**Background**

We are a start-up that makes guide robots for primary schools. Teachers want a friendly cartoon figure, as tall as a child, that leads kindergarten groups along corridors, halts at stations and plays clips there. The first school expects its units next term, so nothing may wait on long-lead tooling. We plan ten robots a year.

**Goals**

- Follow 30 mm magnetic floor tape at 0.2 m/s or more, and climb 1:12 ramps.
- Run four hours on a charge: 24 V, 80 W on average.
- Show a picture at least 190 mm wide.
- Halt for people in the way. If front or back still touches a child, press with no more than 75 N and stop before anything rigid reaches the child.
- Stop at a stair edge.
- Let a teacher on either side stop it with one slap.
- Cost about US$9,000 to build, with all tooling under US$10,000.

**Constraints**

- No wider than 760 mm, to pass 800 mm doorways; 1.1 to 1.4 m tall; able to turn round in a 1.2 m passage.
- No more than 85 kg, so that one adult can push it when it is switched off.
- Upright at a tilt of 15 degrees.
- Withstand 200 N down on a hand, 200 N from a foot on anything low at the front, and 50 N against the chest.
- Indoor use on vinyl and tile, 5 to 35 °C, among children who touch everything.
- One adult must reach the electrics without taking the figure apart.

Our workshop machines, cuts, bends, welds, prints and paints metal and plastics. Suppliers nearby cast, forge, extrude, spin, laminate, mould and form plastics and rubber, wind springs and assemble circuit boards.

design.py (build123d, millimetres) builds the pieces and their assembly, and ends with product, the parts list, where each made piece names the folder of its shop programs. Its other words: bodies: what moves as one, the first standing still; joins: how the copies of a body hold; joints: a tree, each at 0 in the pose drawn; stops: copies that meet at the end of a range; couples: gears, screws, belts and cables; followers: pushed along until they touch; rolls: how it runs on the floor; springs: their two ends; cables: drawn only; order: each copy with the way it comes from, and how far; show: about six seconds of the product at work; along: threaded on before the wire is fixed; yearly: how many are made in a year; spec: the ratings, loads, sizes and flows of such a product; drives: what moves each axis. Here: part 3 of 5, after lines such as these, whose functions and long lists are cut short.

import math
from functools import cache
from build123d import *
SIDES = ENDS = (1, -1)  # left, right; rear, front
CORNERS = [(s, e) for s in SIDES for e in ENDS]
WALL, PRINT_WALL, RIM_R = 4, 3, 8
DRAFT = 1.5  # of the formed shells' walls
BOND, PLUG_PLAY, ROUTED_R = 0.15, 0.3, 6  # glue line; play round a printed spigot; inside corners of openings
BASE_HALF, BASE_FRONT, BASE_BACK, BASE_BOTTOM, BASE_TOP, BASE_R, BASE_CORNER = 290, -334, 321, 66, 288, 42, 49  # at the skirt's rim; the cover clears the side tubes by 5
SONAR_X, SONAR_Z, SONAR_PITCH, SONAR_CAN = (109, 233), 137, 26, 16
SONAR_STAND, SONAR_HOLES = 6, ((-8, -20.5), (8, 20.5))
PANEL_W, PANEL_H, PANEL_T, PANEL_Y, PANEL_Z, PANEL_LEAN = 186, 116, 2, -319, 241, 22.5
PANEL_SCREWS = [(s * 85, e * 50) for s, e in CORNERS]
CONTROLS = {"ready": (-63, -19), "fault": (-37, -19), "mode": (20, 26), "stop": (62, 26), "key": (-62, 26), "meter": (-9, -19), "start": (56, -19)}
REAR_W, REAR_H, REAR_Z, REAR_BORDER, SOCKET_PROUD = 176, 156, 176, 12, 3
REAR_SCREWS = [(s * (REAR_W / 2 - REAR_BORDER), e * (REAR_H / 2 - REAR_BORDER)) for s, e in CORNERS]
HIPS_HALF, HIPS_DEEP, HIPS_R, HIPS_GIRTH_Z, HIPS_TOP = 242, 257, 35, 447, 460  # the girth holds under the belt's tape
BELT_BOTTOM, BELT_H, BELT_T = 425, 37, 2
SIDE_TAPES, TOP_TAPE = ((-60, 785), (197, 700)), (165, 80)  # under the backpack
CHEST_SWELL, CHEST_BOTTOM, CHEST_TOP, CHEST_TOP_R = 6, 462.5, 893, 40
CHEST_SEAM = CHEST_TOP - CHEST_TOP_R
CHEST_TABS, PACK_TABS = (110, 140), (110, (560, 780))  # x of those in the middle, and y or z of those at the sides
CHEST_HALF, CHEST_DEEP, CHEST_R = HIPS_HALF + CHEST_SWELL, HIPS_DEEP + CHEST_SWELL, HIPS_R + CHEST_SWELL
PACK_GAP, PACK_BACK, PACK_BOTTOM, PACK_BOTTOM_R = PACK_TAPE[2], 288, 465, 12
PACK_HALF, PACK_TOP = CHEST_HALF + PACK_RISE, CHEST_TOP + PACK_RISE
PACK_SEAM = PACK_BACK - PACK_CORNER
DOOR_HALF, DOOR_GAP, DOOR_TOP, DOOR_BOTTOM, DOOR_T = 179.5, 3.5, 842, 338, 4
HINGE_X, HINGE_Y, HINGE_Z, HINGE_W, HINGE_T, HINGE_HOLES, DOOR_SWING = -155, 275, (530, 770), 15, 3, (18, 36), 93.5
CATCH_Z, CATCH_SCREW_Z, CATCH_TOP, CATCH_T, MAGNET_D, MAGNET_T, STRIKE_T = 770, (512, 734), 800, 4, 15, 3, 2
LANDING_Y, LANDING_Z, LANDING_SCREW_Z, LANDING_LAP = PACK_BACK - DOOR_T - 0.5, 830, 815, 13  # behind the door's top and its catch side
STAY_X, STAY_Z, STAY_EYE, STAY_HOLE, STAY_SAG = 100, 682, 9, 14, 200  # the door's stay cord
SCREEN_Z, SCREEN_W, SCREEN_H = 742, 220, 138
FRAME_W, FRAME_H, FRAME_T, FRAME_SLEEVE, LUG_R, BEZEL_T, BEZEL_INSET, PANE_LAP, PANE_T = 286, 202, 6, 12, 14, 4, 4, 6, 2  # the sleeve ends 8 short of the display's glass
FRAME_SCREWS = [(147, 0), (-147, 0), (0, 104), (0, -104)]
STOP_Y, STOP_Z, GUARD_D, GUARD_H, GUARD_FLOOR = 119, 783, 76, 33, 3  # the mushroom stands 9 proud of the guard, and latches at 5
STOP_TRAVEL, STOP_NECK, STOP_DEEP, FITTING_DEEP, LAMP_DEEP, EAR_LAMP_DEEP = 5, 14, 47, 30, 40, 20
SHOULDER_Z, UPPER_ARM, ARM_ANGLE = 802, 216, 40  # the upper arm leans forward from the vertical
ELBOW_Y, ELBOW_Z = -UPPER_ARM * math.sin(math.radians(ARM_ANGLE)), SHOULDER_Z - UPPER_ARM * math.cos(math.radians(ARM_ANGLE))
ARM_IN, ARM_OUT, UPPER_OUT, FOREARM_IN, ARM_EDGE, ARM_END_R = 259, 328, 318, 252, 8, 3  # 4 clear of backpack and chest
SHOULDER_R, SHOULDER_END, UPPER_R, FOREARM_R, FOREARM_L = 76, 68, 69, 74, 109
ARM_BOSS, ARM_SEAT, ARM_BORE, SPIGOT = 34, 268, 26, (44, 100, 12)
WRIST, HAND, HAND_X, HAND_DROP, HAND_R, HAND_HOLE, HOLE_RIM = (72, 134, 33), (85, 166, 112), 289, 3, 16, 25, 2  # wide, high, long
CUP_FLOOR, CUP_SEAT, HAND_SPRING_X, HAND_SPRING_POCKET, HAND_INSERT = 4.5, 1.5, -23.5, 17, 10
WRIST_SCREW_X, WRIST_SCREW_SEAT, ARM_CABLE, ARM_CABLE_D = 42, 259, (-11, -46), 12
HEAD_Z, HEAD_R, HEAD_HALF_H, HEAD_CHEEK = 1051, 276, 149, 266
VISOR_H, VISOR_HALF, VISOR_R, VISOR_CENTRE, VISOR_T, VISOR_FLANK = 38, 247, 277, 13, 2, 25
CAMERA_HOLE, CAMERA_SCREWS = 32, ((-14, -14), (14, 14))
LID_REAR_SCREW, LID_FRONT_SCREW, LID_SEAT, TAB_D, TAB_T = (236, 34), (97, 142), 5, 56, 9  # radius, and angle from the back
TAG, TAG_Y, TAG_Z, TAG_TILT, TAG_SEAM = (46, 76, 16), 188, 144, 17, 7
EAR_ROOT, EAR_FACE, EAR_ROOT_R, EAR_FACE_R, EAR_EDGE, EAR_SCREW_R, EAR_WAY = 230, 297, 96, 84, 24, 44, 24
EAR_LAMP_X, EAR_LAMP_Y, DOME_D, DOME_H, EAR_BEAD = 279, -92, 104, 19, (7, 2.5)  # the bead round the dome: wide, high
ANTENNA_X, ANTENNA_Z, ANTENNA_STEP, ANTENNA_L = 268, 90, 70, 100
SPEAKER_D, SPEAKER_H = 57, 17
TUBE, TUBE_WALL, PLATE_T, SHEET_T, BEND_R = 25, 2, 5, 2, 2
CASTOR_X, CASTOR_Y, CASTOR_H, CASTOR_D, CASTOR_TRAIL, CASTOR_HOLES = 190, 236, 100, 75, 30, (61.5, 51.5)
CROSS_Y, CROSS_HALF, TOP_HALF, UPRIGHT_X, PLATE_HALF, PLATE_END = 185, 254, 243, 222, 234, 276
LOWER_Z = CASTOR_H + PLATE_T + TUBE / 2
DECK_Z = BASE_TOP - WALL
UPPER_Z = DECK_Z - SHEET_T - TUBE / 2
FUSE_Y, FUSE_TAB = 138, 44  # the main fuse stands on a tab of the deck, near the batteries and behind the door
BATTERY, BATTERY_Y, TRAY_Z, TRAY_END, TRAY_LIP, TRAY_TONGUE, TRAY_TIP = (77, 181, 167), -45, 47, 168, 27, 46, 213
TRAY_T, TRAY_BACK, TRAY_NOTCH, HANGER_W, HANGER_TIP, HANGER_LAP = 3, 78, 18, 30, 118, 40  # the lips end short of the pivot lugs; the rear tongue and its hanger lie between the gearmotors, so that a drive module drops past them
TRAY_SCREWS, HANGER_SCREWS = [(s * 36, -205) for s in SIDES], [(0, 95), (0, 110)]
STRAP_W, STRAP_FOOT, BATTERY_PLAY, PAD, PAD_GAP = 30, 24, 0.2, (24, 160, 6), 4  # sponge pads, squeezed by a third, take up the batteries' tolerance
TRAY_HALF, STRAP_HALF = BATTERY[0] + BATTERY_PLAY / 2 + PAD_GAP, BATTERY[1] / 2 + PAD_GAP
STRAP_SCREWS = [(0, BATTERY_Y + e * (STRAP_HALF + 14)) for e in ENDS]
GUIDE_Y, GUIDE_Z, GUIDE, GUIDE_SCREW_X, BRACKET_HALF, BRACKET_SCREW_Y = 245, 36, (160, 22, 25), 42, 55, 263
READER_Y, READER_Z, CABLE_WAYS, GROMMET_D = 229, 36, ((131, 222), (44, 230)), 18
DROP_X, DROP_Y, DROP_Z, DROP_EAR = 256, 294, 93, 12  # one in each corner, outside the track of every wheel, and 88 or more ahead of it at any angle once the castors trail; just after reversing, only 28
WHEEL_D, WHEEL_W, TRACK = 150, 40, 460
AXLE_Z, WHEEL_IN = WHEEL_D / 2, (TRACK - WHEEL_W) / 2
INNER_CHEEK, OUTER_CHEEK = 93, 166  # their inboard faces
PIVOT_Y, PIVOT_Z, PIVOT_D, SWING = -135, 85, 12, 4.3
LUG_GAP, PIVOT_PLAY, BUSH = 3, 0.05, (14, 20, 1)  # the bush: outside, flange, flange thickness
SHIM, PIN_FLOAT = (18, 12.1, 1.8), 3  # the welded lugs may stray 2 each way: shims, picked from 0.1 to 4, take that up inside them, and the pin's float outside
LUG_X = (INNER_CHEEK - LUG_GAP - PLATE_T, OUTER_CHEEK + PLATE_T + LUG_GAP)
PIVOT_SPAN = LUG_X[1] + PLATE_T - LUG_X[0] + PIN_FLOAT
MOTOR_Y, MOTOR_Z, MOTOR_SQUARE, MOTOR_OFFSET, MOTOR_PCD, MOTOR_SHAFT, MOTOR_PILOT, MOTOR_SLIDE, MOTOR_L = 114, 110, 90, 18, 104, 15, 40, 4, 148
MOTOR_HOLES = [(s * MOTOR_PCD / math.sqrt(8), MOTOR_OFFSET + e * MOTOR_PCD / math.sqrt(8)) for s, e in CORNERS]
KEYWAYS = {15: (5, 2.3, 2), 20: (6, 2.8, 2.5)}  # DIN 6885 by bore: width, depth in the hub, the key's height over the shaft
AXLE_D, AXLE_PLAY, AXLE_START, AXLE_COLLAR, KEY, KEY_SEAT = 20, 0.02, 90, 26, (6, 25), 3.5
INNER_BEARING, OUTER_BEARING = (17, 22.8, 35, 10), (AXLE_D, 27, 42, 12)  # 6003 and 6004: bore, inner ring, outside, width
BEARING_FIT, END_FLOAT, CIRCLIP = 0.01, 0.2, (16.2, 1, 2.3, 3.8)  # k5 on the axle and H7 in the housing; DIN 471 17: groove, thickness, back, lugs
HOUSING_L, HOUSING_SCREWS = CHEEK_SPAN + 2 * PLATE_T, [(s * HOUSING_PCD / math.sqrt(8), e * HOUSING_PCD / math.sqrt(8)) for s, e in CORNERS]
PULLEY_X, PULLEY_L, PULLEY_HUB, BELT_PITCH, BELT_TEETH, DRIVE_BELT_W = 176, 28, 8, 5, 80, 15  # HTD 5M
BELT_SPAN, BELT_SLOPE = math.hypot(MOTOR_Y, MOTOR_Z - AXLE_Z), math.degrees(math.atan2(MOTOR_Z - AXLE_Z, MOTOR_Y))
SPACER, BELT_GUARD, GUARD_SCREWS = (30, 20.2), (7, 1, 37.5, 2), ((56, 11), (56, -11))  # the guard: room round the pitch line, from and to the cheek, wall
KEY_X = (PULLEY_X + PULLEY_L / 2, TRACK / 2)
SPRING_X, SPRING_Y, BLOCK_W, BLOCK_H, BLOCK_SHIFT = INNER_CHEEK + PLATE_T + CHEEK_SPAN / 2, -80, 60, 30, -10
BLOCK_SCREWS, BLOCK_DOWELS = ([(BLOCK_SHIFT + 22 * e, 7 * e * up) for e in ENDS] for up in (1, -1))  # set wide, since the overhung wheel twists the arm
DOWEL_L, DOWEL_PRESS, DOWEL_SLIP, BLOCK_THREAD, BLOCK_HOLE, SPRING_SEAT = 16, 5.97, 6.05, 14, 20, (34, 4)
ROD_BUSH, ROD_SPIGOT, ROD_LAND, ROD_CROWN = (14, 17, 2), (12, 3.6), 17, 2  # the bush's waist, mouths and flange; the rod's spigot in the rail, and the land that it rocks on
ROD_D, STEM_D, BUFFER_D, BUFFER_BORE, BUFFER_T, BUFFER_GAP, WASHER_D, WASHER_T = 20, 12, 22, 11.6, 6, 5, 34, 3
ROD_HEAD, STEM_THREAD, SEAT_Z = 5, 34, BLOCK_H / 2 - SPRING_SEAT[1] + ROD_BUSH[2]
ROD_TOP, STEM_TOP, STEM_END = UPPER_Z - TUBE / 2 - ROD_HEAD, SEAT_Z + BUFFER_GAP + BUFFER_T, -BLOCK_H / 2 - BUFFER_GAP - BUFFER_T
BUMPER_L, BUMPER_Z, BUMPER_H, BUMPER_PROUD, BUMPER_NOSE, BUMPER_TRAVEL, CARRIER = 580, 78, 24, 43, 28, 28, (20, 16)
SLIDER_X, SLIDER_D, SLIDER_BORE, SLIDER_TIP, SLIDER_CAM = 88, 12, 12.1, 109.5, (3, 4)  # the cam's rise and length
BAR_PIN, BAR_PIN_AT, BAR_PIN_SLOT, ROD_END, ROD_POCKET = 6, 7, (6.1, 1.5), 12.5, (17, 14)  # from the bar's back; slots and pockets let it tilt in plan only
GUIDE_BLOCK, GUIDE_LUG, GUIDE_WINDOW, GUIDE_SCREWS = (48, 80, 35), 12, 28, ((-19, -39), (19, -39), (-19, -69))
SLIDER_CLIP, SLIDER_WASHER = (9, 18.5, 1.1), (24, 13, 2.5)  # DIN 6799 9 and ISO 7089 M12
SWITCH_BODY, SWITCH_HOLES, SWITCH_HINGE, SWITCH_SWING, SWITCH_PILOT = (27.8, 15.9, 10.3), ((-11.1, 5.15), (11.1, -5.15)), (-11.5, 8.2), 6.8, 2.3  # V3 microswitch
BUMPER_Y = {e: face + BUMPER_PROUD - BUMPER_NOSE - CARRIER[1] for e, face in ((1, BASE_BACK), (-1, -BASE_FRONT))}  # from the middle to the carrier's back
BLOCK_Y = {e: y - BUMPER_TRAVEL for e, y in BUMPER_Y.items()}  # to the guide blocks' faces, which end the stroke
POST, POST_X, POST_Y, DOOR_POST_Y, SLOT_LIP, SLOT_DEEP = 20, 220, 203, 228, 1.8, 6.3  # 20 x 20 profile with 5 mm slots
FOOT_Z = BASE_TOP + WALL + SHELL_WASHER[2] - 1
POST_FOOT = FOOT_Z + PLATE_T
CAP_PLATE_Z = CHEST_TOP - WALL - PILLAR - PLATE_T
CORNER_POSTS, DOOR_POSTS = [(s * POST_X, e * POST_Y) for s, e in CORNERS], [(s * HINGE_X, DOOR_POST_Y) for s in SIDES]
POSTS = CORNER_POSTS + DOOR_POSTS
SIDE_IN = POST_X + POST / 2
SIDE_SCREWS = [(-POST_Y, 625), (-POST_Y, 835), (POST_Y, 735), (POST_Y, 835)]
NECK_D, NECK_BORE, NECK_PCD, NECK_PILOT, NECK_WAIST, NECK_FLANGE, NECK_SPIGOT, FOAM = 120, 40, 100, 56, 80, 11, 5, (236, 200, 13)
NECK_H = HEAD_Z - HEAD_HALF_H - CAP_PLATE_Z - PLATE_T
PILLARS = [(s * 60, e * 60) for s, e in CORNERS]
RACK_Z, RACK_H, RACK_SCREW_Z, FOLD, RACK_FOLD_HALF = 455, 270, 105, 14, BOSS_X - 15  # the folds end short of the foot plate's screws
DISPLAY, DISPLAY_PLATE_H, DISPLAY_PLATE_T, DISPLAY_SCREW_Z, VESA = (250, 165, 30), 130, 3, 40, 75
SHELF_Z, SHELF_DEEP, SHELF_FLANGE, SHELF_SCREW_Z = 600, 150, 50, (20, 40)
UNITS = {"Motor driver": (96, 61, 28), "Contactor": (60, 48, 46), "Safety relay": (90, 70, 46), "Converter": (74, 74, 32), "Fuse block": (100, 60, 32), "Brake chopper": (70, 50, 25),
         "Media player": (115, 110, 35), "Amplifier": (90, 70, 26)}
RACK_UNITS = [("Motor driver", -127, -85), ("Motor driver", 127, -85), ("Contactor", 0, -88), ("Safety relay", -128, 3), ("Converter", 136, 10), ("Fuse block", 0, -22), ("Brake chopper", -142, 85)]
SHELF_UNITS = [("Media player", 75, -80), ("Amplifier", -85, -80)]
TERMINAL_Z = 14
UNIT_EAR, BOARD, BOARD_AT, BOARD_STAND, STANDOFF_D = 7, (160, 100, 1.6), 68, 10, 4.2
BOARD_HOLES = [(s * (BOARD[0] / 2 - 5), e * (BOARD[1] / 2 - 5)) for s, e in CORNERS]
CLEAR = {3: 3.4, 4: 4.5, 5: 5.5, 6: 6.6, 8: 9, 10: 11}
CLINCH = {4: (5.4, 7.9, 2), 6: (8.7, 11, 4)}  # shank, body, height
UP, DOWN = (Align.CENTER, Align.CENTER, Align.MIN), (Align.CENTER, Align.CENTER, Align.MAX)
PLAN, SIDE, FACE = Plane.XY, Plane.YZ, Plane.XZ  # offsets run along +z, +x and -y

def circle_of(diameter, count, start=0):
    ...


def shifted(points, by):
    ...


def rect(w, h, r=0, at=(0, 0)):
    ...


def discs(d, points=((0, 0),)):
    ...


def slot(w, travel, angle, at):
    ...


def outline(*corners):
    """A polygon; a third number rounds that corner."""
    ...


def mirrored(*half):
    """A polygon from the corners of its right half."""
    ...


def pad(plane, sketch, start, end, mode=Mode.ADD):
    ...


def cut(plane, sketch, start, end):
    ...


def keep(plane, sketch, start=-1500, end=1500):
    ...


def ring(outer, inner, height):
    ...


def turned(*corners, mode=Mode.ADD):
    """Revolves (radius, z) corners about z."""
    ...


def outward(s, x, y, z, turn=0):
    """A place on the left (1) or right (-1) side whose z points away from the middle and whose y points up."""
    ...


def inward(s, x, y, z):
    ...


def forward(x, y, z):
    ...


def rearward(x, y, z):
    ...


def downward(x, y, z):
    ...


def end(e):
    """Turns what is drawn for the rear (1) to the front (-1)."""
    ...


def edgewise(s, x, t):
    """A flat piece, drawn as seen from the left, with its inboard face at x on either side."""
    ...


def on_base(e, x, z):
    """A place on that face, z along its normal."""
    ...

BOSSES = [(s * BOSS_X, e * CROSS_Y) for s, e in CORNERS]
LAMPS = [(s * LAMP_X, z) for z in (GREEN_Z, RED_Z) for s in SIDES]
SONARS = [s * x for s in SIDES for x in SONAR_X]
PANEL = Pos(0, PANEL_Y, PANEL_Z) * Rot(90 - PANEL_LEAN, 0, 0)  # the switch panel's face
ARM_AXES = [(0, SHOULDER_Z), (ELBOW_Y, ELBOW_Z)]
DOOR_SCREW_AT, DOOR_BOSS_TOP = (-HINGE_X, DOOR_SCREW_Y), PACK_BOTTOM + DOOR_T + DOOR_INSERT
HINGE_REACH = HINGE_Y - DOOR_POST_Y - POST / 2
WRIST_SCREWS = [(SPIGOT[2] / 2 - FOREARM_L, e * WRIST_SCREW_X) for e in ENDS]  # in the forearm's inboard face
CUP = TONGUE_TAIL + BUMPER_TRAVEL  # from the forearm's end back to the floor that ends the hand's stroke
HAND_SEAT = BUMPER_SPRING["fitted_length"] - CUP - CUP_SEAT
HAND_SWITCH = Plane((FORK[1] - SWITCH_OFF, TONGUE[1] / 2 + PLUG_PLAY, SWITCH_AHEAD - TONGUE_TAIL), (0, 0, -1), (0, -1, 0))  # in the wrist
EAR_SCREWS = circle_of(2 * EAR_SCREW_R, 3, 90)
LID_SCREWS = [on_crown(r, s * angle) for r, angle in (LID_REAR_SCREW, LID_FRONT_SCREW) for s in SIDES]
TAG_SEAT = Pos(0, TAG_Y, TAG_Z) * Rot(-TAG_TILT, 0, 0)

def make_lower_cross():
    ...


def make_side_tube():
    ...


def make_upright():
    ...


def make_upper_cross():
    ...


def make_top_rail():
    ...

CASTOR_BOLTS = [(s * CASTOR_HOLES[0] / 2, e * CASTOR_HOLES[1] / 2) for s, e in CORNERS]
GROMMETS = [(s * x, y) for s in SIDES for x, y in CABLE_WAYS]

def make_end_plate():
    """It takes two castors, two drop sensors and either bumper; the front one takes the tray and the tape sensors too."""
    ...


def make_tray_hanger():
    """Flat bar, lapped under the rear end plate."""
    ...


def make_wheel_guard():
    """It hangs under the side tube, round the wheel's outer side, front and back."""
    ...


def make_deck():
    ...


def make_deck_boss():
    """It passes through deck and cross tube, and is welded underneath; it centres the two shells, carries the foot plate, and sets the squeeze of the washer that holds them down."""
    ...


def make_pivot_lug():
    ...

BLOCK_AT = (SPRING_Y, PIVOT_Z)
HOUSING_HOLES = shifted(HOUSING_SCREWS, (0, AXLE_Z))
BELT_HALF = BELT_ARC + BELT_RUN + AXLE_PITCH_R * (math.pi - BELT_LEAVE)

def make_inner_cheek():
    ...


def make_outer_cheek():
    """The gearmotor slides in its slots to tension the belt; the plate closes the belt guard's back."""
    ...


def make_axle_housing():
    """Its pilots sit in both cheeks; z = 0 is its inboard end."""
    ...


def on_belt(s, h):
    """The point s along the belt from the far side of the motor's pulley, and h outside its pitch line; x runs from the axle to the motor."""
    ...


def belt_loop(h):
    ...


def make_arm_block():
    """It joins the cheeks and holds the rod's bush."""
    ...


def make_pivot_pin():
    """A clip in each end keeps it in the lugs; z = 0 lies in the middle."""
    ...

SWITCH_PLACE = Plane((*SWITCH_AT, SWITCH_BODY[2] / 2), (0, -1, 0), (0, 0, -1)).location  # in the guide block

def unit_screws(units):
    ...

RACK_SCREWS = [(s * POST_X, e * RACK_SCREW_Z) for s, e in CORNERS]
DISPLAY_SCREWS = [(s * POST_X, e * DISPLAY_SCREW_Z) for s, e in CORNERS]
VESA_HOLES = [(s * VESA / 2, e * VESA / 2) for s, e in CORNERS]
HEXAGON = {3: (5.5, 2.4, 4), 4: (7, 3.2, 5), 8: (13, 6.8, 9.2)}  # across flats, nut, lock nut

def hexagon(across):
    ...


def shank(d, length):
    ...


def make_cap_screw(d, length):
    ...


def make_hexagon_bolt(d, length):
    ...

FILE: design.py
def make_set_screw(d, length):
    with BuildPart() as screw:
        turned(*shank(d, length), (d / 2, 0), (0, 0))
        cut(PLAN, hexagon(d / 2), -0.39 * d, 0)
    return screw.part


def make_tapping_screw(d, length):
    with BuildPart() as screw:
        turned((0, -length), (0.1 * d, -length), (d / 2, 0.8 * d - length), (d / 2, 0), (0.95 * d, 0), (0.95 * d, 0.45 * d), (0.62 * d, 0.83 * d), (0, 0.83 * d))
        cut(PLAN, rect(d, 0.2 * d) + rect(0.2 * d, d), 0.4 * d, d)
    return screw.part


def make_nut(d, locking=False):
    across, height, collar = HEXAGON[d]
    with BuildPart() as nut:
        pad(PLAN, hexagon(across), 0, height)
        if locking:
            pad(PLAN, discs(0.9 * across), height, collar)
        cut(PLAN, discs(d), 0, collar)
    return nut.part


def make_ring(outer, inner, height):
    with BuildPart() as part:
        ring(outer, inner, height)
    return part.part


def make_dowel(d, length):
    with BuildPart() as dowel:
        Cylinder(d / 2, length, align=UP)
        chamfer(dowel.edges().filter_by(GeomType.CIRCLE), min(0.1 * d, 0.1 * length))
    return dowel.part


def make_e_clip(groove, outer, t):
    with BuildPart() as clip:
        ring(outer, groove, t)
        cut(PLAN, mirrored((0.42 * groove, 0), (0.42 * groove, -0.4 * groove), (0.4 * outer, -outer / 2)), 0, t)
    return clip.part


def make_circlip():
    groove, t, back, lug = CIRCLIP
    with BuildPart() as clip:
        pad(PLAN, discs(groove + 1.6 * back, [(0, 0.2 * back)]) + rect(10, groove / 2, 0, (0, -groove / 4 - lug)), 0, t)
        keep(PLAN, discs(groove + 2 * lug))
        cut(PLAN, discs(groove) + rect(3.3, groove, 0, (0, -groove / 2)), 0, t)
        cut(PLAN, discs(1.7, [(s * 3.3, -groove / 2 - 1.5) for s in SIDES]), 0, t)
    return clip.part


def make_inner_ring(bearing):
    bore, shoulder, _, w = bearing
    return make_ring(shoulder, bore, w)


def make_outer_ring(bearing):
    """With its balls and seals."""
    _, shoulder, outside, w = bearing
    inner, land, r = shoulder / 2 + 0.2, outside / 2 - 2, outside / 2
    with BuildPart() as outer:
        turned((inner, 0.3), (land, 0.3), (land, 0), (r - 0.3, 0), (r, 0.3), (r, w - 0.3), (r - 0.3, w), (land, w), (land, w - 0.3), (inner, w - 0.3))
    return outer.part


def make_insert(d, length):
    with BuildPart() as insert:
        turned((d / 2, 0), (d / 2 + 0.5, 0), (d / 2 + 0.5, -length), (d / 2, -length))
    return insert.part


def make_clinch_nut(d):
    neck, body, height = CLINCH[d]
    with BuildPart() as nut:
        turned((d / 2, -0.9), (neck / 2, -0.9), (neck / 2, 0), (body / 2, 0), (body / 2, height), (d / 2, height))
    return nut.part


def make_panel_nut(d, across, height):
    with BuildPart() as nut:
        pad(PLAN, hexagon(across), 0, height)
        keep(PLAN, discs(1.1 * across))
        cut(PLAN, discs(d), 0, height)
    return nut.part


def make_slot_nut():
    """z = 0 bears on the slot's lips; x runs along the slot."""
    with BuildPart() as nut:
        pad(SIDE, mirrored((2.7, -3.7), (4, -2.4), (4, 0), (2.4, 0), (2.4, 0.8)), -4, 7.5)
        with Locations((5.9, 0, SLOT_LIP - SLOT_DEEP + 1)):
            Sphere(1)  # the sprung ball presses on the slot's floor, and keeps the nut where it is put
        cut(PLAN, discs(5), -4, 1)
    return nut.part


def make_grommet():
    r, bore = GROMMET_D / 2, GROMMET_D / 2 - 2.5
    with BuildPart() as grommet:
        turned((bore, -2), (r - 0.5, -2), (r + 0.8, 0), (r, 0), (r, PLATE_T), (r + 3, PLATE_T), (r + 3, PLATE_T + 2, 1), (bore, PLATE_T + 2))
    return grommet.part


def make_key():
    with BuildPart() as key:
        pad(PLAN, slot(KEY[0], KEY[1] - KEY[0], 0, (0, 0)), 0, KEY[0])
    return key.part


def make_bush():
    outer, flange, t = BUSH
    with BuildPart() as bush:
        turned((PIVOT_D / 2, t), (flange / 2, t), (flange / 2, 0), (outer / 2, 0), (outer / 2, 0.8 - PLATE_T), (outer / 2 - 0.4, -PLATE_T), (PIVOT_D / 2, -PLATE_T))
    return bush.part


# ---- Bought mechanical units

CASTOR_AXLE = (-CASTOR_TRAIL, CASTOR_D / 2 - CASTOR_H)


def make_castor_plate():
    with BuildPart() as plate:
        pad(PLAN, rect(77, 67, 6), -2.5, 0)
        cut(PLAN, discs(8.2, CASTOR_BOLTS), -2.5, 0)
        turned((0, -2.5), (18, -2.5), (23, -6.9), (5, -6.9), (5, -14.2), (7.4, -14.2), (5, -16.6), (0, -16.6))  # upper race and king pin
    return plate.part


def make_castor_fork():
    x, z = CASTOR_AXLE
    with BuildPart() as fork:
        pad(FACE, outline((25, -11.5), (-25, -11.5), (x - 13, z - 11, 9), (x + 6, z - 11, 9), (25, -20)), -18.5, 18.5)
        cut(SIDE, rect(32, 100, 3.5, (0, -64)), -60, 60)
        turned((0, -11.5), (25, -11.5), (23, -7), (0, -7))  # lower race
        cut(PLAN, discs(10.2), -15, 0)
        pad(FACE, discs(8, [CASTOR_AXLE]), -24, 24)
        for s in SIDES:
            pad(FACE, Pos(x, z) * hexagon(13), s * 18.5, s * 23.5)
    return fork.part


def make_castor_wheel():
    with BuildPart() as wheel:
        turned((4.1, -15.8), (9, -15.8), (9, -5), (25, -5), (25, -12.5), (CASTOR_D / 2, -12.5, 4), (CASTOR_D / 2, 12.5, 4), (25, 12.5), (25, 5), (9, 5), (9, 15.8), (4.1, 15.8))
    return wheel.part


def radial(z, angle, r):
    return Rot(0, 0, angle) * Pos(r, 0, z) * Rot(0, 90, 0)


def keyed_bore(bore, length):
    width, depth, _ = KEYWAYS[bore]
    cut(PLAN, discs(bore) + rect(bore / 2, width, 0, (bore / 4 + depth, 0)), 0, length)


def make_pulley(count, bore, hub, flanges=0):
    r, rim = count * BELT_PITCH / (2 * math.pi) - 0.57, 1.5
    with BuildSketch() as teeth:
        Circle(r)
        with PolarLocations(r, count):
            add(outline((0.3, 1.63), (-1.2, 1.53), (-2.16, 0.75), (-2.16, -0.75), (-1.2, -1.53), (0.3, -1.63)), mode=Mode.SUBTRACT)
    with BuildPart() as pulley:
        pad(PLAN, teeth.sketch, PULLEY_HUB, PULLEY_L)
        pad(PLAN, discs(hub), 0, PULLEY_HUB)
        if flanges:
            pad(PLAN, discs(flanges), PULLEY_HUB, PULLEY_HUB + rim)
            pad(PLAN, discs(flanges), PULLEY_L - rim, PULLEY_L)
        keyed_bore(bore, PULLEY_L)
        cut(SIDE, discs(5, [(0, PULLEY_HUB / 2)]), 0, hub / 2)
    return pulley.part


def make_drive_belt():
    flank = [(0.58, -2.51), (1.07, -2.18), (1.44, -1.54), (1.8, -0.57)]
    teeth = [on_belt(BELT_HALF * (2 * k / BELT_TEETH - 1) + u, h) for k in range(BELT_TEETH) for u, h in [(-u, h) for u, h in flank[::-1]] + flank]
    with BuildPart() as belt:
        pad(PLAN, belt_loop(1.15), -DRIVE_BELT_W / 2, DRIVE_BELT_W / 2)
        cut(PLAN, outline(*teeth), -DRIVE_BELT_W / 2, DRIVE_BELT_W / 2)
    return belt.part


TREAD_T = 10


def make_wheel_centre():
    rim, mid = WHEEL_D / 2 - TREAD_T, WHEEL_W / 2
    with BuildPart() as centre:
        turned((0, 0), (21, 0), (22, mid - 4, 3), (rim - 6, mid - 4, 3), (rim - 5, 0), (rim, 0), (rim, WHEEL_W), (rim - 5, WHEEL_W), (rim - 6, mid + 4, 3), (22, mid + 4, 3), (21, WHEEL_W), (0, WHEEL_W))
        keyed_bore(AXLE_D, WHEEL_W)
    return centre.part


def make_wheel_tread():
    with BuildPart() as tread:
        turned((WHEEL_D / 2 - TREAD_T, 0), (WHEEL_D / 2, 0, 5), (WHEEL_D / 2, WHEEL_W, 5), (WHEEL_D / 2 - TREAD_T, WHEEL_W))
    return tread.part


MOTOR_PLUG, BRAKE_LEAD, BRAKE_LEVER = (0, MOTOR_OFFSET + MOTOR_SQUARE / 2 + 8, -95), (0, MOTOR_OFFSET + 44, -121), (MOTOR_OFFSET + 85, -138)


def make_gearmotor():
    """Gearhead, motor and brake; z = 0 is the mounting face, and the output lies on z."""
    middle = (0, MOTOR_OFFSET)
    with BuildPart() as motor:
        pad(PLAN, rect(MOTOR_SQUARE, MOTOR_SQUARE, 7, middle), -66, 0)
        pad(PLAN, discs(MOTOR_SQUARE - 3, [middle]), -115, -66)
        pad(PLAN, discs(78, [middle]), -MOTOR_L, -115)
        chamfer(motor.edges().group_by(Axis.Z)[0], 3)
        pad(FACE, rect(26, 22, 3, (0, MOTOR_PLUG[2])), -MOTOR_PLUG[1], -MOTOR_OFFSET)  # socket for phases and Hall sensors
        pad(FACE, discs(9, [(0, BRAKE_LEAD[2])]), -BRAKE_LEAD[1], -MOTOR_OFFSET)  # gland of the brake's lead
        pad(FACE, discs(6, [(0, BRAKE_LEVER[1])]), -BRAKE_LEVER[0], -MOTOR_OFFSET)
        with Locations((0, *BRAKE_LEVER)):
            Sphere(8)
        pad(PLAN, discs(MOTOR_PILOT), 0, 4)
        cut(PLAN, discs(MOTOR_SHAFT + 0.05), -25, 4)
        cut(PLAN, discs(6, MOTOR_HOLES), -14, 0)
    return motor.part


def make_gearmotor_shaft():
    width, _, height = KEYWAYS[MOTOR_SHAFT]
    r, tip = (MOTOR_SHAFT - AXLE_PLAY) / 2, PULLEY_X + PULLEY_L + 2 - OUTER_CHEEK
    with BuildPart() as shaft:
        turned((0, -25), (r, -25), (r, tip - 1), (r - 1, tip), (0, tip))
        pad(SIDE, slot(width, KEY[1] - width, 90, (0, KEY_X[0] - OUTER_CHEEK - 1)), 0, MOTOR_SHAFT / 2 + height)
    return shaft.part


# ---- Bought electrical units

BATTERY_POST = (26, 78, 155)


def make_battery():
    (w, length, h), (x, y, z) = BATTERY, BATTERY_POST
    with BuildPart() as battery:
        Box(w, length, h, align=UP)
        fillet(battery.edges(), 3)
        for e in ENDS:
            cut(PLAN, rect(26, 26, 0, (x, e * y)), z - 3, h)
        pad(PLAN, discs(12, [(x, e * y) for e in ENDS]), z - 3, z)
    return battery.part

def make_unit(name):
    """A case with two ears and a row of terminals along each long side."""
    length, w, h = UNITS[name]
    with BuildPart() as unit:
        pad(PLAN, rect(length, w, 2), 0, h)
        for e in ENDS:
            cut(PLAN, rect(length, 8, 0, (0, e * (w / 2 - 4))), TERMINAL_Z, h)
            cut(PLAN, discs(4, [(k * 7.5, e * (w / 2 - 4)) for k in range(-3, 4)]), TERMINAL_Z - 2, h)
        pad(PLAN, rect(length + 4 * UNIT_EAR, 18, 4), 0, SHEET_T)
        cut(PLAN, discs(CLEAR[4], unit_screws([(name, 0, 0)])), 0, SHEET_T)
    return unit.part


def make_display():
    w, h, deep = DISPLAY
    with BuildPart() as display:
        pad(PLAN, rect(w, h, 4), 0, deep)
        cut(PLAN, discs(4, VESA_HOLES), 0, 8)
    return display.part


def make_guide_sensor():
    length, deep, h = GUIDE
    with BuildPart() as sensor:
        pad(PLAN, rect(length, h, 2), 0, deep)
        cut(PLAN, discs(CLEAR[4], [(s * GUIDE_SCREW_X, 0) for s in SIDES]), 0, deep)
    return sensor.part


def make_barrel(d, length):
    """A threaded sensor that looks along -z."""
    with BuildPart() as barrel:
        turned((0, 0), (d / 2 - 1, 0), (d / 2, 1), (d / 2, length - 6), (d / 2 - 2, length - 6), (d / 2 - 2, length), (0, length))
    return barrel.part


def make_sonar():
    cans = [(0, e * SONAR_PITCH / 2) for e in ENDS]
    with BuildPart() as sonar:
        pad(PLAN, rect(20, 45), -1.6, 0)
        pad(PLAN, discs(SONAR_CAN, cans), 0, 12)
        cut(PLAN, discs(SONAR_CAN - 3.5, cans), 10.5, 12)
        pad(PLAN, rect(3, 10, 0, (8, 0)), -9, -1.6)  # header
        cut(PLAN, discs(2.4, SONAR_HOLES), -1.6, 0)  # opened from 2 for the screws
    return sonar.part


def make_switch():
    (length, h, t), (x, y) = SWITCH_BODY, SWITCH_HINGE
    with BuildPart() as body:
        pad(PLAN, rect(length, h, 1), 0, t)
        pad(PLAN, rect(3, 2, 0, (x, y)), 0, t)
        cut(PLAN, rect(4, 3, 0, (x, y + 0.6)), 2.4, t - 2.4)
        cut(PLAN, discs(1.6, [SWITCH_HINGE]), 1, t - 1)
        cut(PLAN, discs(3.1, SWITCH_HOLES), 0, t)
        pad(PLAN, rect(0.5, 8, 0, (-9, -h / 2 - 4)), 2.75, t - 2.75)  # terminals
        for v in (4.5, -1.5):
            pad(PLAN, rect(8, 0.5, 0, (length / 2 + 4, v)), 2.75, t - 2.75)
    return body.part


def make_switch_lever():
    free = Plane(Pos(*SWITCH_HINGE, SWITCH_BODY[2] / 2) * Rot(0, 0, SWITCH_SWING))
    with BuildPart() as lever:
        pad(free, discs(1.4), -4.05, 4.05)
        pad(free, rect(25, 0.5, 0, (12.5, 0.65)), -2.2, 2.2)
        pad(free, rect(3, 3, 0, (25, 1.9)), -2.2, 2.2)
        pad(free, discs(4.8, [(25, 3.6)]), -1.6, 1.6)
    return lever.part


def make_fitting(d, deep, *front):
    """A fitting for a round hole in a panel, whose face is z = 0; "front" is its shape ahead of the panel."""
    with BuildPart() as fitting:
        turned((0, -deep), (d / 2 - 2, -deep), (d / 2 - 2, 6 - deep), (d / 2, 6 - deep), (d / 2, 0), *front, (0, front[-1][1]))
    return fitting.part


def make_lamp(d, deep, collar, height):
    return make_fitting(d, deep, (collar / 2, 0), (collar / 2, height / 4), (collar / 2 - 1, height / 4), (collar / 2 - 1, height, height / 3))


def make_selector():
    with BuildPart() as selector:
        add(make_fitting(16, FITTING_DEEP, (10, 0), (10, 6, 1), (8, 6), (8, 9)))
        pad(PLAN, rect(5, 18, 2), 9, 19)
    return selector.part


def make_key_switch():
    with BuildPart() as switch:
        add(make_fitting(16, FITTING_DEEP, (11, 0), (11, 7, 1), (6.5, 7), (6.5, 13, 1)))
        pad(PLAN, rect(2, 20), 12, 38)  # the key, which stays in while the robot runs
    return switch.part


def make_square_fitting(w, h, height):
    with BuildPart() as fitting:
        add(make_fitting(16, FITTING_DEEP, (8, 1)))
        pad(PLAN, rect(w, h, 1.5), 0, height)
    return fitting.part


def make_start_cap():
    with BuildPart() as cap:
        pad(PLAN, rect(22, 17, 1), 0, 4)
    return cap.part


def make_stop_button():
    with BuildPart() as body:
        turned((0, -STOP_NECK), (11, -STOP_NECK), (11, 0), (14.7, 0), (14.7, 11, 1), (9.1, 11), (9.1, 3), (0, 3))
    return body.part


def make_stop_head():
    with BuildPart() as head:
        turned((0, 3 + STOP_TRAVEL), (9, 3 + STOP_TRAVEL), (9, 22), (20, 22, 1.5), (20, 39, 9), (0, 39))
    return head.part


def make_stop_contacts():
    with BuildPart() as contacts:
        pad(PLAN, rect(29.5, 29.5, 2), -STOP_NECK - 6, -STOP_NECK)
        pad(PLAN, rect(20, 38), -STOP_DEEP, -STOP_NECK - 6)
        cut(PLAN, discs(6.5, [(s * 5, e * 14) for s, e in CORNERS]), -STOP_DEEP, 2 - STOP_DEEP)
    return contacts.part


def make_speaker():
    r = SPEAKER_D / 2
    with BuildPart() as speaker:
        turned((0, -SPEAKER_H), (14.5, -SPEAKER_H), (14.5, -9.5), (22.9, -9.5), (24.7, -1.5), (r, -1.5), (r, 0), (25, 0), (24, -1), (10, -8), (0, -5.6))
    return speaker.part


def make_camera():
    with BuildPart() as camera:
        pad(PLAN, rect(34, 34, 2), -1.6, 0)
        turned((0, 0), (7, 0), (7, 9), (5, 9), (5, 8), (0, 8.5))
        cut(PLAN, discs(2.4, CAMERA_SCREWS), -1.6, 0)
    return camera.part


def make_tag():
    w, length, h = TAG
    with BuildPart() as tag:
        pad(PLAN, rect(w, length, 7), 0, h)
        fillet(tag.edges().group_by(Axis.Z)[-1], 4)
        cut(PLAN, rect(w + 2, length + 2) - rect(w - 1.2, length - 1.2, 6.4), TAG_SEAM, TAG_SEAM + 0.8)  # between the halves of its case
    return tag.part


# ---- Where each copy lies

def span_turn(s):
    """The way from the axle to the motor, in an outward place's own plane."""
    return 90 - s * (90 - BELT_SLOPE)


def on_shaft(s, x, y=0, z=AXLE_Z):
    """Turned so that the belt lies in the grooves."""
    return outward(s, x, y, z, span_turn(s))


def each(places, points, z=0, turn=Rot(0, 0, 0)):
    return [at * Pos(x, y, z) * turn for at in places for x, y in points]


def along(places, z, turn=Rot(0, 0, 0)):
    return each(places, [(0, 0)], z, turn)


def slot_nuts(screws, t):
    """Behind screws that hold a piece t thick on a post."""
    return [Plane((at * Pos(0, 0, -t - SLOT_LIP)).position, (0, 0, 1), Plane(at).z_dir).location for at in screws]


OVER, HERE, HEAD = Rot(180, 0, 0), Pos(0, 0, 0), Pos(0, 0, HEAD_Z)
CASTORS = [Pos(s * CASTOR_X, e * CASTOR_Y, CASTOR_H) for s, e in CORNERS]
HOUSINGS = [outward(s, INNER_CHEEK, 0, AXLE_Z) for s in SIDES]
OUTER_BEARINGS = along(HOUSINGS, HOUSING_L - OUTER_BEARING[3])
CHEEK_FACES = [(s, x, face) for s in SIDES for x, face in ((INNER_CHEEK, inward), (OUTER_CHEEK + PLATE_T, outward))]
MOTORS = [outward(s, OUTER_CHEEK, MOTOR_Y, MOTOR_Z) for s in SIDES]
GUARDS = [outward(s, OUTER_CHEEK + PLATE_T, 0, AXLE_Z, span_turn(s)) for s in SIDES]
RODS = [Pos(s * SPRING_X, SPRING_Y, PIVOT_Z) for s in SIDES]
BLOCKS = [end(e) * Pos(s * SLIDER_X, BLOCK_Y[e], BUMPER_Z) for e in ENDS for s in SIDES]
SLIDERS = [at * rearward(0, 0, 0) for at in BLOCKS]
BUMPERS = [end(e) * rearward(0, BUMPER_Y[e], BUMPER_Z) for e in ENDS]
TRAY_PADS = [inward(s, TRAY_HALF, BATTERY_Y + TRAY_NOTCH / 2, TRAY_Z + TRAY_LIP - PAD[0] / 2) * Rot(0, 0, 90) for s in SIDES]
STRAP_PADS = [downward(0, BATTERY_Y, TRAY_Z + BATTERY[2] + PAD_GAP), *[face(0, BATTERY_Y + e * STRAP_HALF, TRAY_Z + BATTERY[2] / 2) for e, face in zip(ENDS, (forward, rearward))]]
GUIDE_SENSOR = forward(0, -GUIDE_Y - SHEET_T, GUIDE_Z)
PLATE_TOP = CASTOR_H + PLATE_T
DROPS = [(s * DROP_X, e * DROP_Y) for s, e in CORNERS]
SONAR_PLACES = [on_base(-1, x, SONAR_Z) * Pos(0, 0, -WALL - BOND - SONAR_STAND) for x in SONARS]
LAMP_PLACES = [on_base(-1, x, z) for x, z in LAMPS]
CONTROL = {name: PANEL * Pos(*at) for name, at in CONTROLS.items()}
REAR, FUSE = on_base(1, 0, REAR_Z), Pos(0, FUSE_Y, DECK_Z)
RACK = rearward(0, POST / 2 - POST_Y, RACK_Z)
SHELF = Pos(0, POST_Y - POST / 2, SHELF_Z)
DISPLAY_PLATE = rearward(0, POST / 2 - POST_Y, SCREEN_Z)
SCREEN = forward(0, -CHEST_DEEP, SCREEN_Z)
STOP_PLACES = [outward(s, CHEST_HALF + GUARD_FLOOR, STOP_Y, STOP_Z) for s in SIDES]
HINGES = [Pos(HINGE_X, HINGE_Y, z) for z in HINGE_Z]
CATCH = rearward(-HINGE_X, DOOR_POST_Y + POST / 2, CATCH_Z)
ARM_JOINTS = [(s, y, z) for s in SIDES for y, z in ARM_AXES]
EARS = [outward(s, 0, 0, HEAD_Z) for s in SIDES]
CAMERA = forward(0, VISOR_CENTRE - VISOR_R + WALL + 0.8, HEAD_Z)
LID = [HEAD * at for at in LID_SCREWS]
NECK_TOP = HEAD_Z - HEAD_HALF_H


def ahead(s, y, z):
    """On a forearm's line, with z forward and x up."""
    return Plane((s * HAND_X, ELBOW_Y - y, ELBOW_Z + z), (0, 0, 1), (0, -1, 0)).location


WRISTS = [ahead(s, FOREARM_L, 0) for s in SIDES]
HAND_SWITCHES = [at * HAND_SWITCH.location for at in WRISTS]
WRIST_FIXINGS = [(s, ELBOW_Y + y, ELBOW_Z + z) for s in SIDES for y, z in WRIST_SCREWS]

AT = {
    # Chassis
    "Lower cross": [Pos(0, e * CROSS_Y, LOWER_Z) for e in ENDS],
    "Side tube": [Pos(s * (CROSS_HALF + TUBE / 2), 0, LOWER_Z) for s in SIDES],
    "Upright": [Pos(s * UPRIGHT_X, e * CROSS_Y, (LOWER_Z + UPPER_Z) / 2) * end(-s) for s, e in CORNERS],
    "Upper cross": [Pos(0, e * CROSS_Y, UPPER_Z) for e in ENDS],
    "Top rail": [Pos(s * SPRING_X, 0, UPPER_Z) for s in SIDES],
    "End plate": [end(e) * Pos(0, 0, CASTOR_H) for e in ENDS],
    "Deck": [Pos(0, 0, DECK_Z - SHEET_T)],
    "Deck boss": [Pos(x, y, DECK_Z) for x, y in BOSSES],
    "Pivot lug": [edgewise(s, x, PLATE_T) for s in SIDES for x in LUG_X],
    "Tray hanger": [Pos(0, 0, CASTOR_H - PLATE_T)],
    "Wheel guard": [end(s) for s in SIDES],
    "Grommet": each([end(e) for e in ENDS], GROMMETS, CASTOR_H),
    "Castor plate": CASTORS,
    "Castor fork": along(CASTORS, 0, Rot(0, 0, -90)),
    "Castor wheel": [at * outward(1, 0, CASTOR_TRAIL, CASTOR_AXLE[1]) for at in CASTORS],
    "Castor bolt": each(CASTORS, CASTOR_BOLTS, -2.5, OVER),
    "Castor nut": each(CASTORS, CASTOR_BOLTS, PLATE_T),
    # Drive modules
    "Inner cheek": [edgewise(s, INNER_CHEEK, PLATE_T) for s in SIDES],
    "Outer cheek": [edgewise(s, OUTER_CHEEK, PLATE_T) for s in SIDES],
    "Arm block": RODS,
    "Cheek dowel": [face(s, x, y, z) * Pos(0, 0, -DOWEL_L) for s, x, face in CHEEK_FACES for y, z in shifted(BLOCK_DOWELS, BLOCK_AT)],
    "Cheek screw": [face(s, x, y, z) for s, x, face in CHEEK_FACES for y, z in shifted(BLOCK_SCREWS, BLOCK_AT)],
    "Pivot bush": [face(s, x, PIVOT_Y, PIVOT_Z) for s, x, face in CHEEK_FACES],
    "Pivot shim": [face(s, x, PIVOT_Y, PIVOT_Z) * Pos(0, 0, LUG_GAP - SHIM[2]) for s, x, face in CHEEK_FACES],
    "Pivot pin": [outward(s, SPRING_X, PIVOT_Y, PIVOT_Z) for s in SIDES],
    "Pivot clip": [face(s, SPRING_X, PIVOT_Y, PIVOT_Z) * Pos(0, 0, PIVOT_SPAN / 2) * Rot(0, 0, 180) for s in SIDES for face in (inward, outward)],
    "Axle housing": HOUSINGS,
    "Housing screw": [face(s, x, y, z) for s, x, face in CHEEK_FACES for y, z in HOUSING_HOLES],
    "Inner bearing": HOUSINGS,
    "Inner bearing ring": HOUSINGS,
    "Outer bearing": OUTER_BEARINGS,
    "Outer bearing ring": OUTER_BEARINGS,
    "Axle circlip": along(HOUSINGS, -CIRCLIP[1]),
    "Axle": [on_shaft(s, 0) for s in SIDES],
    "Pulley key": [on_shaft(s, KEY_X[0]) * radial(0, 0, AXLE_D / 2 - KEY_SEAT) for s in SIDES],
    "Wheel key": [on_shaft(s, KEY_X[1]) * radial(0, 0, AXLE_D / 2 - KEY_SEAT) for s in SIDES],
    "Axle pulley": [on_shaft(s, PULLEY_X) for s in SIDES],
    "Axle pulley screw": [on_shaft(s, PULLEY_X) * radial(PULLEY_HUB / 2, 0, AXLE_D / 2 + KEYWAYS[AXLE_D][2] + 8) for s in SIDES],
    "Wheel spacer": [on_shaft(s, PULLEY_X + PULLEY_L) for s in SIDES],
    "Wheel centre": [on_shaft(s, WHEEL_IN) for s in SIDES],
    "Wheel tread": [on_shaft(s, WHEEL_IN) for s in SIDES],
    "Wheel washer": [on_shaft(s, WHEEL_IN + WHEEL_W) for s in SIDES],
    "Wheel screw": [on_shaft(s, WHEEL_IN + WHEEL_W + WASHER_T) for s in SIDES],
    "Gearmotor": MOTORS,
    "Gearmotor shaft": [on_shaft(s, OUTER_CHEEK, MOTOR_Y, MOTOR_Z) for s in SIDES],
    "Gearmotor screw": each(MOTORS, MOTOR_HOLES, PLATE_T),
    "Motor pulley": [on_shaft(s, PULLEY_X, MOTOR_Y, MOTOR_Z) for s in SIDES],
    "Motor pulley screw": [on_shaft(s, PULLEY_X, MOTOR_Y, MOTOR_Z) * radial(PULLEY_HUB / 2, 0, MOTOR_SHAFT / 2 + KEYWAYS[MOTOR_SHAFT][2] + 6) for s in SIDES],
    "Drive belt": [outward(s, PULLEY_X + (PULLEY_L + PULLEY_HUB) / 2, 0, AXLE_Z, span_turn(s)) for s in SIDES],
    "Belt guard": GUARDS,
    "Belt guard screw": each(GUARDS, GUARD_SCREWS, PRINT_WALL),
    "Spring rod": RODS,
    "Rod bush": RODS,
    "Rod cushion": along(RODS, ROD_TOP - PIVOT_Z + ROD_HEAD + TUBE_WALL),
    "Spring rod washer": along(RODS, ROD_TOP - PIVOT_Z + ROD_HEAD + ROD_SPIGOT[1]),
    "Spring rod screw": along(RODS, ROD_TOP - PIVOT_Z + ROD_HEAD + ROD_SPIGOT[1] + 1.6),
    "Wheel spring": along(RODS, SEAT_Z),
    "Upper buffer": along(RODS, STEM_TOP, OVER),
    "Lower buffer": along(RODS, STEM_END + BUFFER_T, OVER),
    "Buffer washer": along(RODS, STEM_END, OVER),
    "Buffer screw": along(RODS, STEM_END - WASHER_T, OVER),
    # Batteries, bumpers and floor sensors
    "Battery tray": [Pos(0, 0, TRAY_Z)],
    "Tray screw": each([HERE], TRAY_SCREWS, CASTOR_H - TRAY_T, OVER) + each([HERE], HANGER_SCREWS, CASTOR_H - PLATE_T - TRAY_T, OVER),
    "Tray nut": each([HERE], STRAP_SCREWS, TRAY_Z - TRAY_T, OVER),
    "Battery": [Pos(s * (BATTERY[0] + BATTERY_PLAY) / 2, BATTERY_Y, TRAY_Z) * end(s) for s in SIDES],
    "Battery strap": [Pos(0, BATTERY_Y, TRAY_Z)],
    "Tray pad": TRAY_PADS,
    "Strap pad": STRAP_PADS,
    "Strap screw": each([HERE], STRAP_SCREWS, TRAY_Z + SHEET_T),
    "Guide block": BLOCKS,
    "Guide block screw": each(BLOCKS, GUIDE_SCREWS, CASTOR_H - BUMPER_Z - GUIDE_BLOCK[2], OVER),
    "Rear slider": SLIDERS[:2],
    "Front slider": SLIDERS[2:],
    "Slider washer": along(SLIDERS, -GUIDE_LUG - SLIDER_CLIP[2] - SLIDER_WASHER[2]),
    "Slider clip": along(SLIDERS, -GUIDE_LUG - SLIDER_CLIP[2], Rot(0, 0, 180)),
    "Bumper spring": along(SLIDERS, GUIDE_LUG - GUIDE_BLOCK[1]),
    "Bumper carrier": BUMPERS,
    "Carrier pin": [at * Pos(0, BUMPER_TRAVEL + BAR_PIN_AT, -CARRIER[0] / 2) for at in BLOCKS],
    "Bumper rubber": BUMPERS,
    "Bumper switch": [at * SWITCH_PLACE for at in BLOCKS],
    "Bumper switch lever": [at * SWITCH_PLACE for at in BLOCKS],
    "Bumper switch screw": each([at * SWITCH_PLACE for at in BLOCKS], SWITCH_HOLES, SWITCH_BODY[2]),
    "Sensor bracket": [end(-1) * Pos(0, 0, CASTOR_H)],
    "Bracket screw": [downward(s * GUIDE_SCREW_X, -BRACKET_SCREW_Y, CASTOR_H - SHEET_T) for s in SIDES],
    "Guide sensor": [GUIDE_SENSOR],
    "Guide sensor screw": each([GUIDE_SENSOR], [(s * GUIDE_SCREW_X, 0) for s in SIDES], GUIDE[1]),
    "Guide sensor nut": each([GUIDE_SENSOR], [(s * GUIDE_SCREW_X, 0) for s in SIDES], -SHEET_T, OVER),
    "Tag reader": [Pos(0, -READER_Y, READER_Z)],
    "Tag reader nut": [Pos(0, -READER_Y, PLATE_TOP), downward(0, -READER_Y, CASTOR_H)],
    "Drop sensor": each([HERE], DROPS, DROP_Z),
    "Drop sensor nut": each([HERE], DROPS, PLATE_TOP) + each([HERE], DROPS, CASTOR_H, OVER),
    # Base cover
    "Base cover": [HERE],
    "Console": [HERE],
    "Switch panel": [PANEL],
    "Panel insert": each([PANEL], PANEL_SCREWS, -PANEL_T),
    "Panel screw": each([PANEL], PANEL_SCREWS),
    "Ready lamp": [CONTROL["ready"]],
    "Fault lamp": [CONTROL["fault"]],
    "Mode selector": [CONTROL["mode"]],
    "Panel stop button": [CONTROL["stop"]],
    "Key switch": [CONTROL["key"]],
    "Battery meter": [CONTROL["meter"]],
    "Start button": [CONTROL["start"]],
    "Start button cap": [CONTROL["start"] * Pos(0, 0, 6)],
    "Panel fitting nut": along(CONTROL.values(), -PANEL_T, OVER),
    "Green lamp": LAMP_PLACES[:2],
    "Red lamp": LAMP_PLACES[2:],
    "Lamp nut": along(LAMP_PLACES, -WALL, OVER),
    "Sonar holder": SONAR_PLACES,
    "Sonar": SONAR_PLACES,
    "Sonar screw": each(SONAR_PLACES, SONAR_HOLES, -1.6, OVER),
    "Rear plate": [REAR],
    "Rear plate screw": each([REAR], REAR_SCREWS, SHEET_T),
    "Rear plate nut": each([REAR], REAR_SCREWS, -WALL, OVER),
    "Fuse holder": [FUSE],
    "Fuse holder nut": along([FUSE], -SHEET_T, OVER),
    "Charging socket": along([REAR], SHEET_T),
    "Rear fitting nut": along([REAR], 0, OVER),
    # Torso frame and electrics
    "Shell washer": each([HERE], BOSSES, BASE_TOP + WALL),
    "Foot plate": [Pos(0, 0, FOOT_Z)],
    "Foot plate screw": each([HERE], BOSSES, FOOT_Z + PLATE_T),
    "Post": each([HERE], CORNER_POSTS, POST_FOOT),
    "Door post": each([HERE], DOOR_POSTS, POST_FOOT),
    "Post foot screw": each([HERE], POSTS, FOOT_Z, OVER),
    "Post top screw": each([HERE], POSTS, CAP_PLATE_Z + PLATE_T),
    "Cap plate": [Pos(0, 0, CAP_PLATE_Z)],
    "Left side plate": [edgewise(1, SIDE_IN, PLATE_T)],
    "Right side plate": [edgewise(-1, SIDE_IN, PLATE_T)],
    "Side plate screw": [outward(s, SIDE_IN + PLATE_T, y, z) for s in SIDES for y, z in SIDE_SCREWS],
    "Crossbar": [outward(1, 0, y, z) for y, z in ARM_AXES],
    "Neck": [Pos(0, 0, NECK_TOP - NECK_H / 2)],
    "Neck screw": each([HERE], circle_of(NECK_PCD, 4), CAP_PLATE_Z, OVER),
    "Pillar": each([HERE], PILLARS, CAP_PLATE_Z + PLATE_T),
    "Pillar screw": each([HERE], PILLARS, CAP_PLATE_Z, OVER),
    "Electrical plate": [RACK],
    "Electrical plate screw": each([RACK], RACK_SCREWS, SHEET_T),
    "Shelf": [SHELF],
    "Shelf screw": [SHELF * forward(s * POST_X, -SHEET_T, -z) for s in SIDES for z in SHELF_SCREW_Z],
    **{name: each([RACK], [at for unit, *at in RACK_UNITS if unit == name], SHEET_T) for name, *_ in RACK_UNITS},
    **{name: [SHELF * Pos(x, y)] for name, x, y in SHELF_UNITS},
    "Unit screw": each([RACK], unit_screws(RACK_UNITS), 2 * SHEET_T) + each([SHELF], unit_screws(SHELF_UNITS), SHEET_T),
    "Unit nut": each([RACK], unit_screws(RACK_UNITS), 0, OVER) + each([SHELF], unit_screws(SHELF_UNITS), -SHEET_T, OVER),
    "Board standoff": each([RACK], shifted(BOARD_HOLES, (0, BOARD_AT))),
    "Controller board": [RACK * Pos(0, BOARD_AT, BOARD_STAND)],
    "Board screw": each([RACK], shifted(BOARD_HOLES, (0, BOARD_AT)), BOARD_STAND + BOARD[2]),
    "Display plate": [DISPLAY_PLATE],
    "Display plate screw": each([DISPLAY_PLATE], DISPLAY_SCREWS, DISPLAY_PLATE_T),
    "Display spacer": each([DISPLAY_PLATE], VESA_HOLES, 0, OVER),
    "Display": [forward(0, -POST_Y - POST / 2, SCREEN_Z)],
    "Display screw": each([DISPLAY_PLATE], VESA_HOLES, DISPLAY_PLATE_T),
    # Torso shells
    "Hips": [HERE],
    "Belt": [Pos(0, 0, BELT_BOTTOM)],
    "Belt tape": [Pos(0, 0, HIPS_GIRTH_Z)],
    "Waist ring": [Pos(0, 0, HIPS_TOP + BOND)],
    "Chest": [HERE],
    "Chest top": [HERE],
    "Chest tab": [at for s in SIDES for at in (forward(s * CHEST_TABS[0], WALL - CHEST_DEEP, CHEST_SEAM), *[outward(s, CHEST_HALF - WALL, e * CHEST_TABS[1], CHEST_SEAM) for e in ENDS])],
    "Chest screw": each([HERE], PILLARS, CHEST_TOP),
    "Screen frame": [SCREEN],
    "Screen pane": along([SCREEN], FRAME_T - PANE_T),
    "Bezel": along([SCREEN], FRAME_T),
    "Screen frame screw": each([SCREEN], FRAME_SCREWS, FRAME_T),
    "Screen frame nut": each([SCREEN], FRAME_SCREWS, -WALL, OVER),
    "Backpack": [HERE],
    "Backpack back": [HERE],
    "Backpack tab": [at for s in SIDES for at in (Pos(s * PACK_TABS[0], PACK_SEAM, PACK_TOP - WALL), *[outward(s, PACK_HALF - WALL, PACK_SEAM, z, -90 * s) for z in PACK_TABS[1]])],
    "Backpack tape": [at for s in SIDES for at in (*[outward(s, CHEST_HALF, y, z) for y, z in SIDE_TAPES], Pos(s * TOP_TAPE[0], TOP_TAPE[1], CHEST_TOP))],
    "Stop guard": along(STOP_PLACES, -GUARD_FLOOR),
    "Stop button": STOP_PLACES,
    "Stop button head": STOP_PLACES,
    "Stop button contacts": STOP_PLACES,
    "Stop button nut": along(STOP_PLACES, -GUARD_FLOOR - WALL, OVER),
    "Door": [HERE],
    "Door skirt": [HERE],
    "Door belt": [rearward(0, HIPS_DEEP, HIPS_GIRTH_Z) * Rot(DRAFT, 0, 0) * Pos(0, BELT_BOTTOM + BELT_H / 2 - HIPS_GIRTH_Z)],
    "Door insert": [Pos(*DOOR_SCREW_AT, DOOR_BOSS_TOP)],
    "Door screw": [downward(*DOOR_SCREW_AT, PACK_BOTTOM)],
    "Door landing": [HERE],
    "Landing screw": [rearward(x, y + POST / 2 + SHEET_T, LANDING_SCREW_Z) for x, y in DOOR_POSTS],
    "Door lug": HINGES,
    "Hinge pin": along(HINGES, -8),
    "Hinge arm": HINGES,
    "Hinge screw": [at * rearward(0, HINGE_T - HINGE_REACH, -z) for at in HINGES for z in HINGE_HOLES],
    "Catch block": [CATCH],
    "Catch screw": each([CATCH], [(0, z - CATCH_Z) for z in CATCH_SCREW_Z], CATCH_T),
    "Catch magnet": [rearward(-HINGE_X, PACK_BACK - DOOR_T - STRIKE_T - MAGNET_T, CATCH_Z)],
    "Strike": [forward(-HINGE_X, PACK_BACK - DOOR_T, CATCH_Z)],
    "Stay eye": [forward(STAY_X, PACK_BACK - DOOR_T, STAY_Z)],
    # Arms
    "Shoulder": [outward(s, 0, 0, SHOULDER_Z, -90 - s * ARM_ANGLE) for s in SIDES],
    "Left arm": [outward(1, 0, ELBOW_Y, ELBOW_Z)],
    "Right arm": [outward(-1, 0, ELBOW_Y, ELBOW_Z)],
    "Wrist": WRISTS,
    "Wrist insert": [inward(s, HAND_X - SPIGOT[0] / 2, y, z) for s, y, z in WRIST_FIXINGS],
    "Wrist screw": [inward(s, WRIST_SCREW_SEAT, y, z) for s, y, z in WRIST_FIXINGS],
    "Hand switch": HAND_SWITCHES,
    "Hand switch lever": HAND_SWITCHES,
    "Hand switch screw": each(HAND_SWITCHES, SWITCH_HOLES, SWITCH_BODY[2]),
    "Hand spring": each(WRISTS, [(HAND_SPRING_X, 0)], -CUP - CUP_SEAT),
    "Hand insert": each(WRISTS, [(HAND_SPRING_X, 0)], HAND_SEAT, OVER),
    "Hand stop screw": each(WRISTS, [(HAND_SPRING_X, 0)], -CUP - CUP_FLOOR, OVER),
    "Hand": [ahead(s, FOREARM_L + WRIST[2], -HAND_DROP) for s in SIDES],
    "Arm washer": [outward(s, ARM_SEAT, y, z) for s, y, z in ARM_JOINTS],

    "Arm bolt": [outward(s, ARM_SEAT + 2, y, z) for s, y, z in ARM_JOINTS],
    "Joint cap": [outward(s, ARM_OUT, y, z, s * ARM_ANGLE) for s, y, z in ARM_JOINTS],
    # Head
    "Neck foam": [Pos(0, 0, CHEST_TOP)],
    "Head": [HEAD],
    "Head ring": [Pos(0, 0, NECK_TOP + WALL)],
    "Head screw": each([HERE], circle_of(NECK_PCD, 4), NECK_TOP + WALL + PLATE_T),
    "Head lid": [HEAD],
    "Rear lid tab": LID[:2],
    "Front lid tab": LID[2:],
    "Lid insert": along(LID, -LID_SEAT),
    "Lid screw": along(LID, -0.1),
    "Radio tag": [HEAD * TAG_SEAT],
    "Visor": [Pos(0, VISOR_CENTRE, HEAD_Z)],
    "Camera holder": [CAMERA],
    "Camera": along([CAMERA], -7),
    "Camera screw": each([CAMERA], CAMERA_SCREWS, -8.6, OVER),
    "Left ear": EARS[:1],
    "Right ear": EARS[1:],
    "Ear insert": each(EARS, EAR_SCREWS, HEAD_CHEEK, OVER),
    "Ear screw": each(EARS, EAR_SCREWS, HEAD_CHEEK - WALL, OVER),
    "Speaker": along(EARS, EAR_FACE - 5),
    "Ear dome": along(EARS, EAR_FACE - 2),
    "Ear lamp": [forward(s * EAR_LAMP_X, EAR_LAMP_Y, HEAD_Z) for s in SIDES],
    "Antenna": [Pos(s * ANTENNA_X, 0, HEAD_Z + ANTENNA_Z) for s in SIDES],
}
AT["Slot nut"] = (slot_nuts(AT["Side plate screw"], PLATE_T) + slot_nuts(AT["Electrical plate screw"] + AT["Shelf screw"] + AT["Landing screw"], SHEET_T) + slot_nuts(AT["Display plate screw"], DISPLAY_PLATE_T)
                  + slot_nuts(AT["Hinge screw"], HINGE_T) + slot_nuts(AT["Catch screw"], CATCH_T))


def placed(name, piece):
    return [at * piece for at in AT[name]]


if __name__ == "__main__":
    assembly = Compound(children=[
        *placed("Lower cross", make_lower_cross()),  # Lower cross
        *placed("Side tube", make_side_tube()),  # Side tube
        *placed("Upright", make_upright()),  # Upright
        *placed("Upper cross", make_upper_cross()),  # Upper cross
        *placed("Top rail", make_top_rail()),  # Top rail
        *placed("End plate", make_end_plate()),  # End plate
        *placed("Deck", make_deck()),  # Deck
        *placed("Deck boss", make_deck_boss()),  # Deck boss
        *placed("Pivot lug", make_pivot_lug()),  # Pivot lug
        *placed("Tray hanger", make_tray_hanger()),  # Tray hanger
        *placed("Wheel guard", make_wheel_guard()),  # Wheel guard
        *placed("Grommet", make_grommet()),  # Grommet
        *placed("Castor plate", make_castor_plate()),  # Castor plate
        *placed("Castor fork", make_castor_fork()),  # Castor fork
        *placed("Castor wheel", make_castor_wheel()),  # Castor wheel
        *placed("Castor bolt", make_hexagon_bolt(8, 20)),  # Castor bolt
        *placed("Castor nut", make_nut(8, True)),  # Castor nut
        *placed("Inner cheek", make_inner_cheek()),  # Inner cheek
        *placed("Outer cheek", make_outer_cheek()),  # Outer cheek
        *placed("Arm block", make_arm_block()),  # Arm block
        *placed("Cheek dowel", make_dowel(6, DOWEL_L)),  # Cheek dowel
        *placed("Cheek screw", make_cap_screw(6, 16)),  # Cheek screw
        *placed("Pivot bush", make_bush()),  # Pivot bush
        *placed("Pivot shim", make_ring(*SHIM)),  # Pivot shim
        *placed("Pivot pin", make_pivot_pin()),  # Pivot pin
        *placed("Pivot clip", make_e_clip(9, 18.5, 1.1)),  # Pivot clip
        *placed("Axle housing", make_axle_housing()),  # Axle housing
        *placed("Housing screw", make_cap_screw(5, 16)),  # Housing screw
        *placed("Inner bearing", make_outer_ring(INNER_BEARING)),  # Inner bearing
        *placed("Inner bearing ring", make_inner_ring(INNER_BEARING)),  # Inner bearing ring
        *placed("Outer bearing", make_outer_ring(OUTER_BEARING)),  # Outer bearing
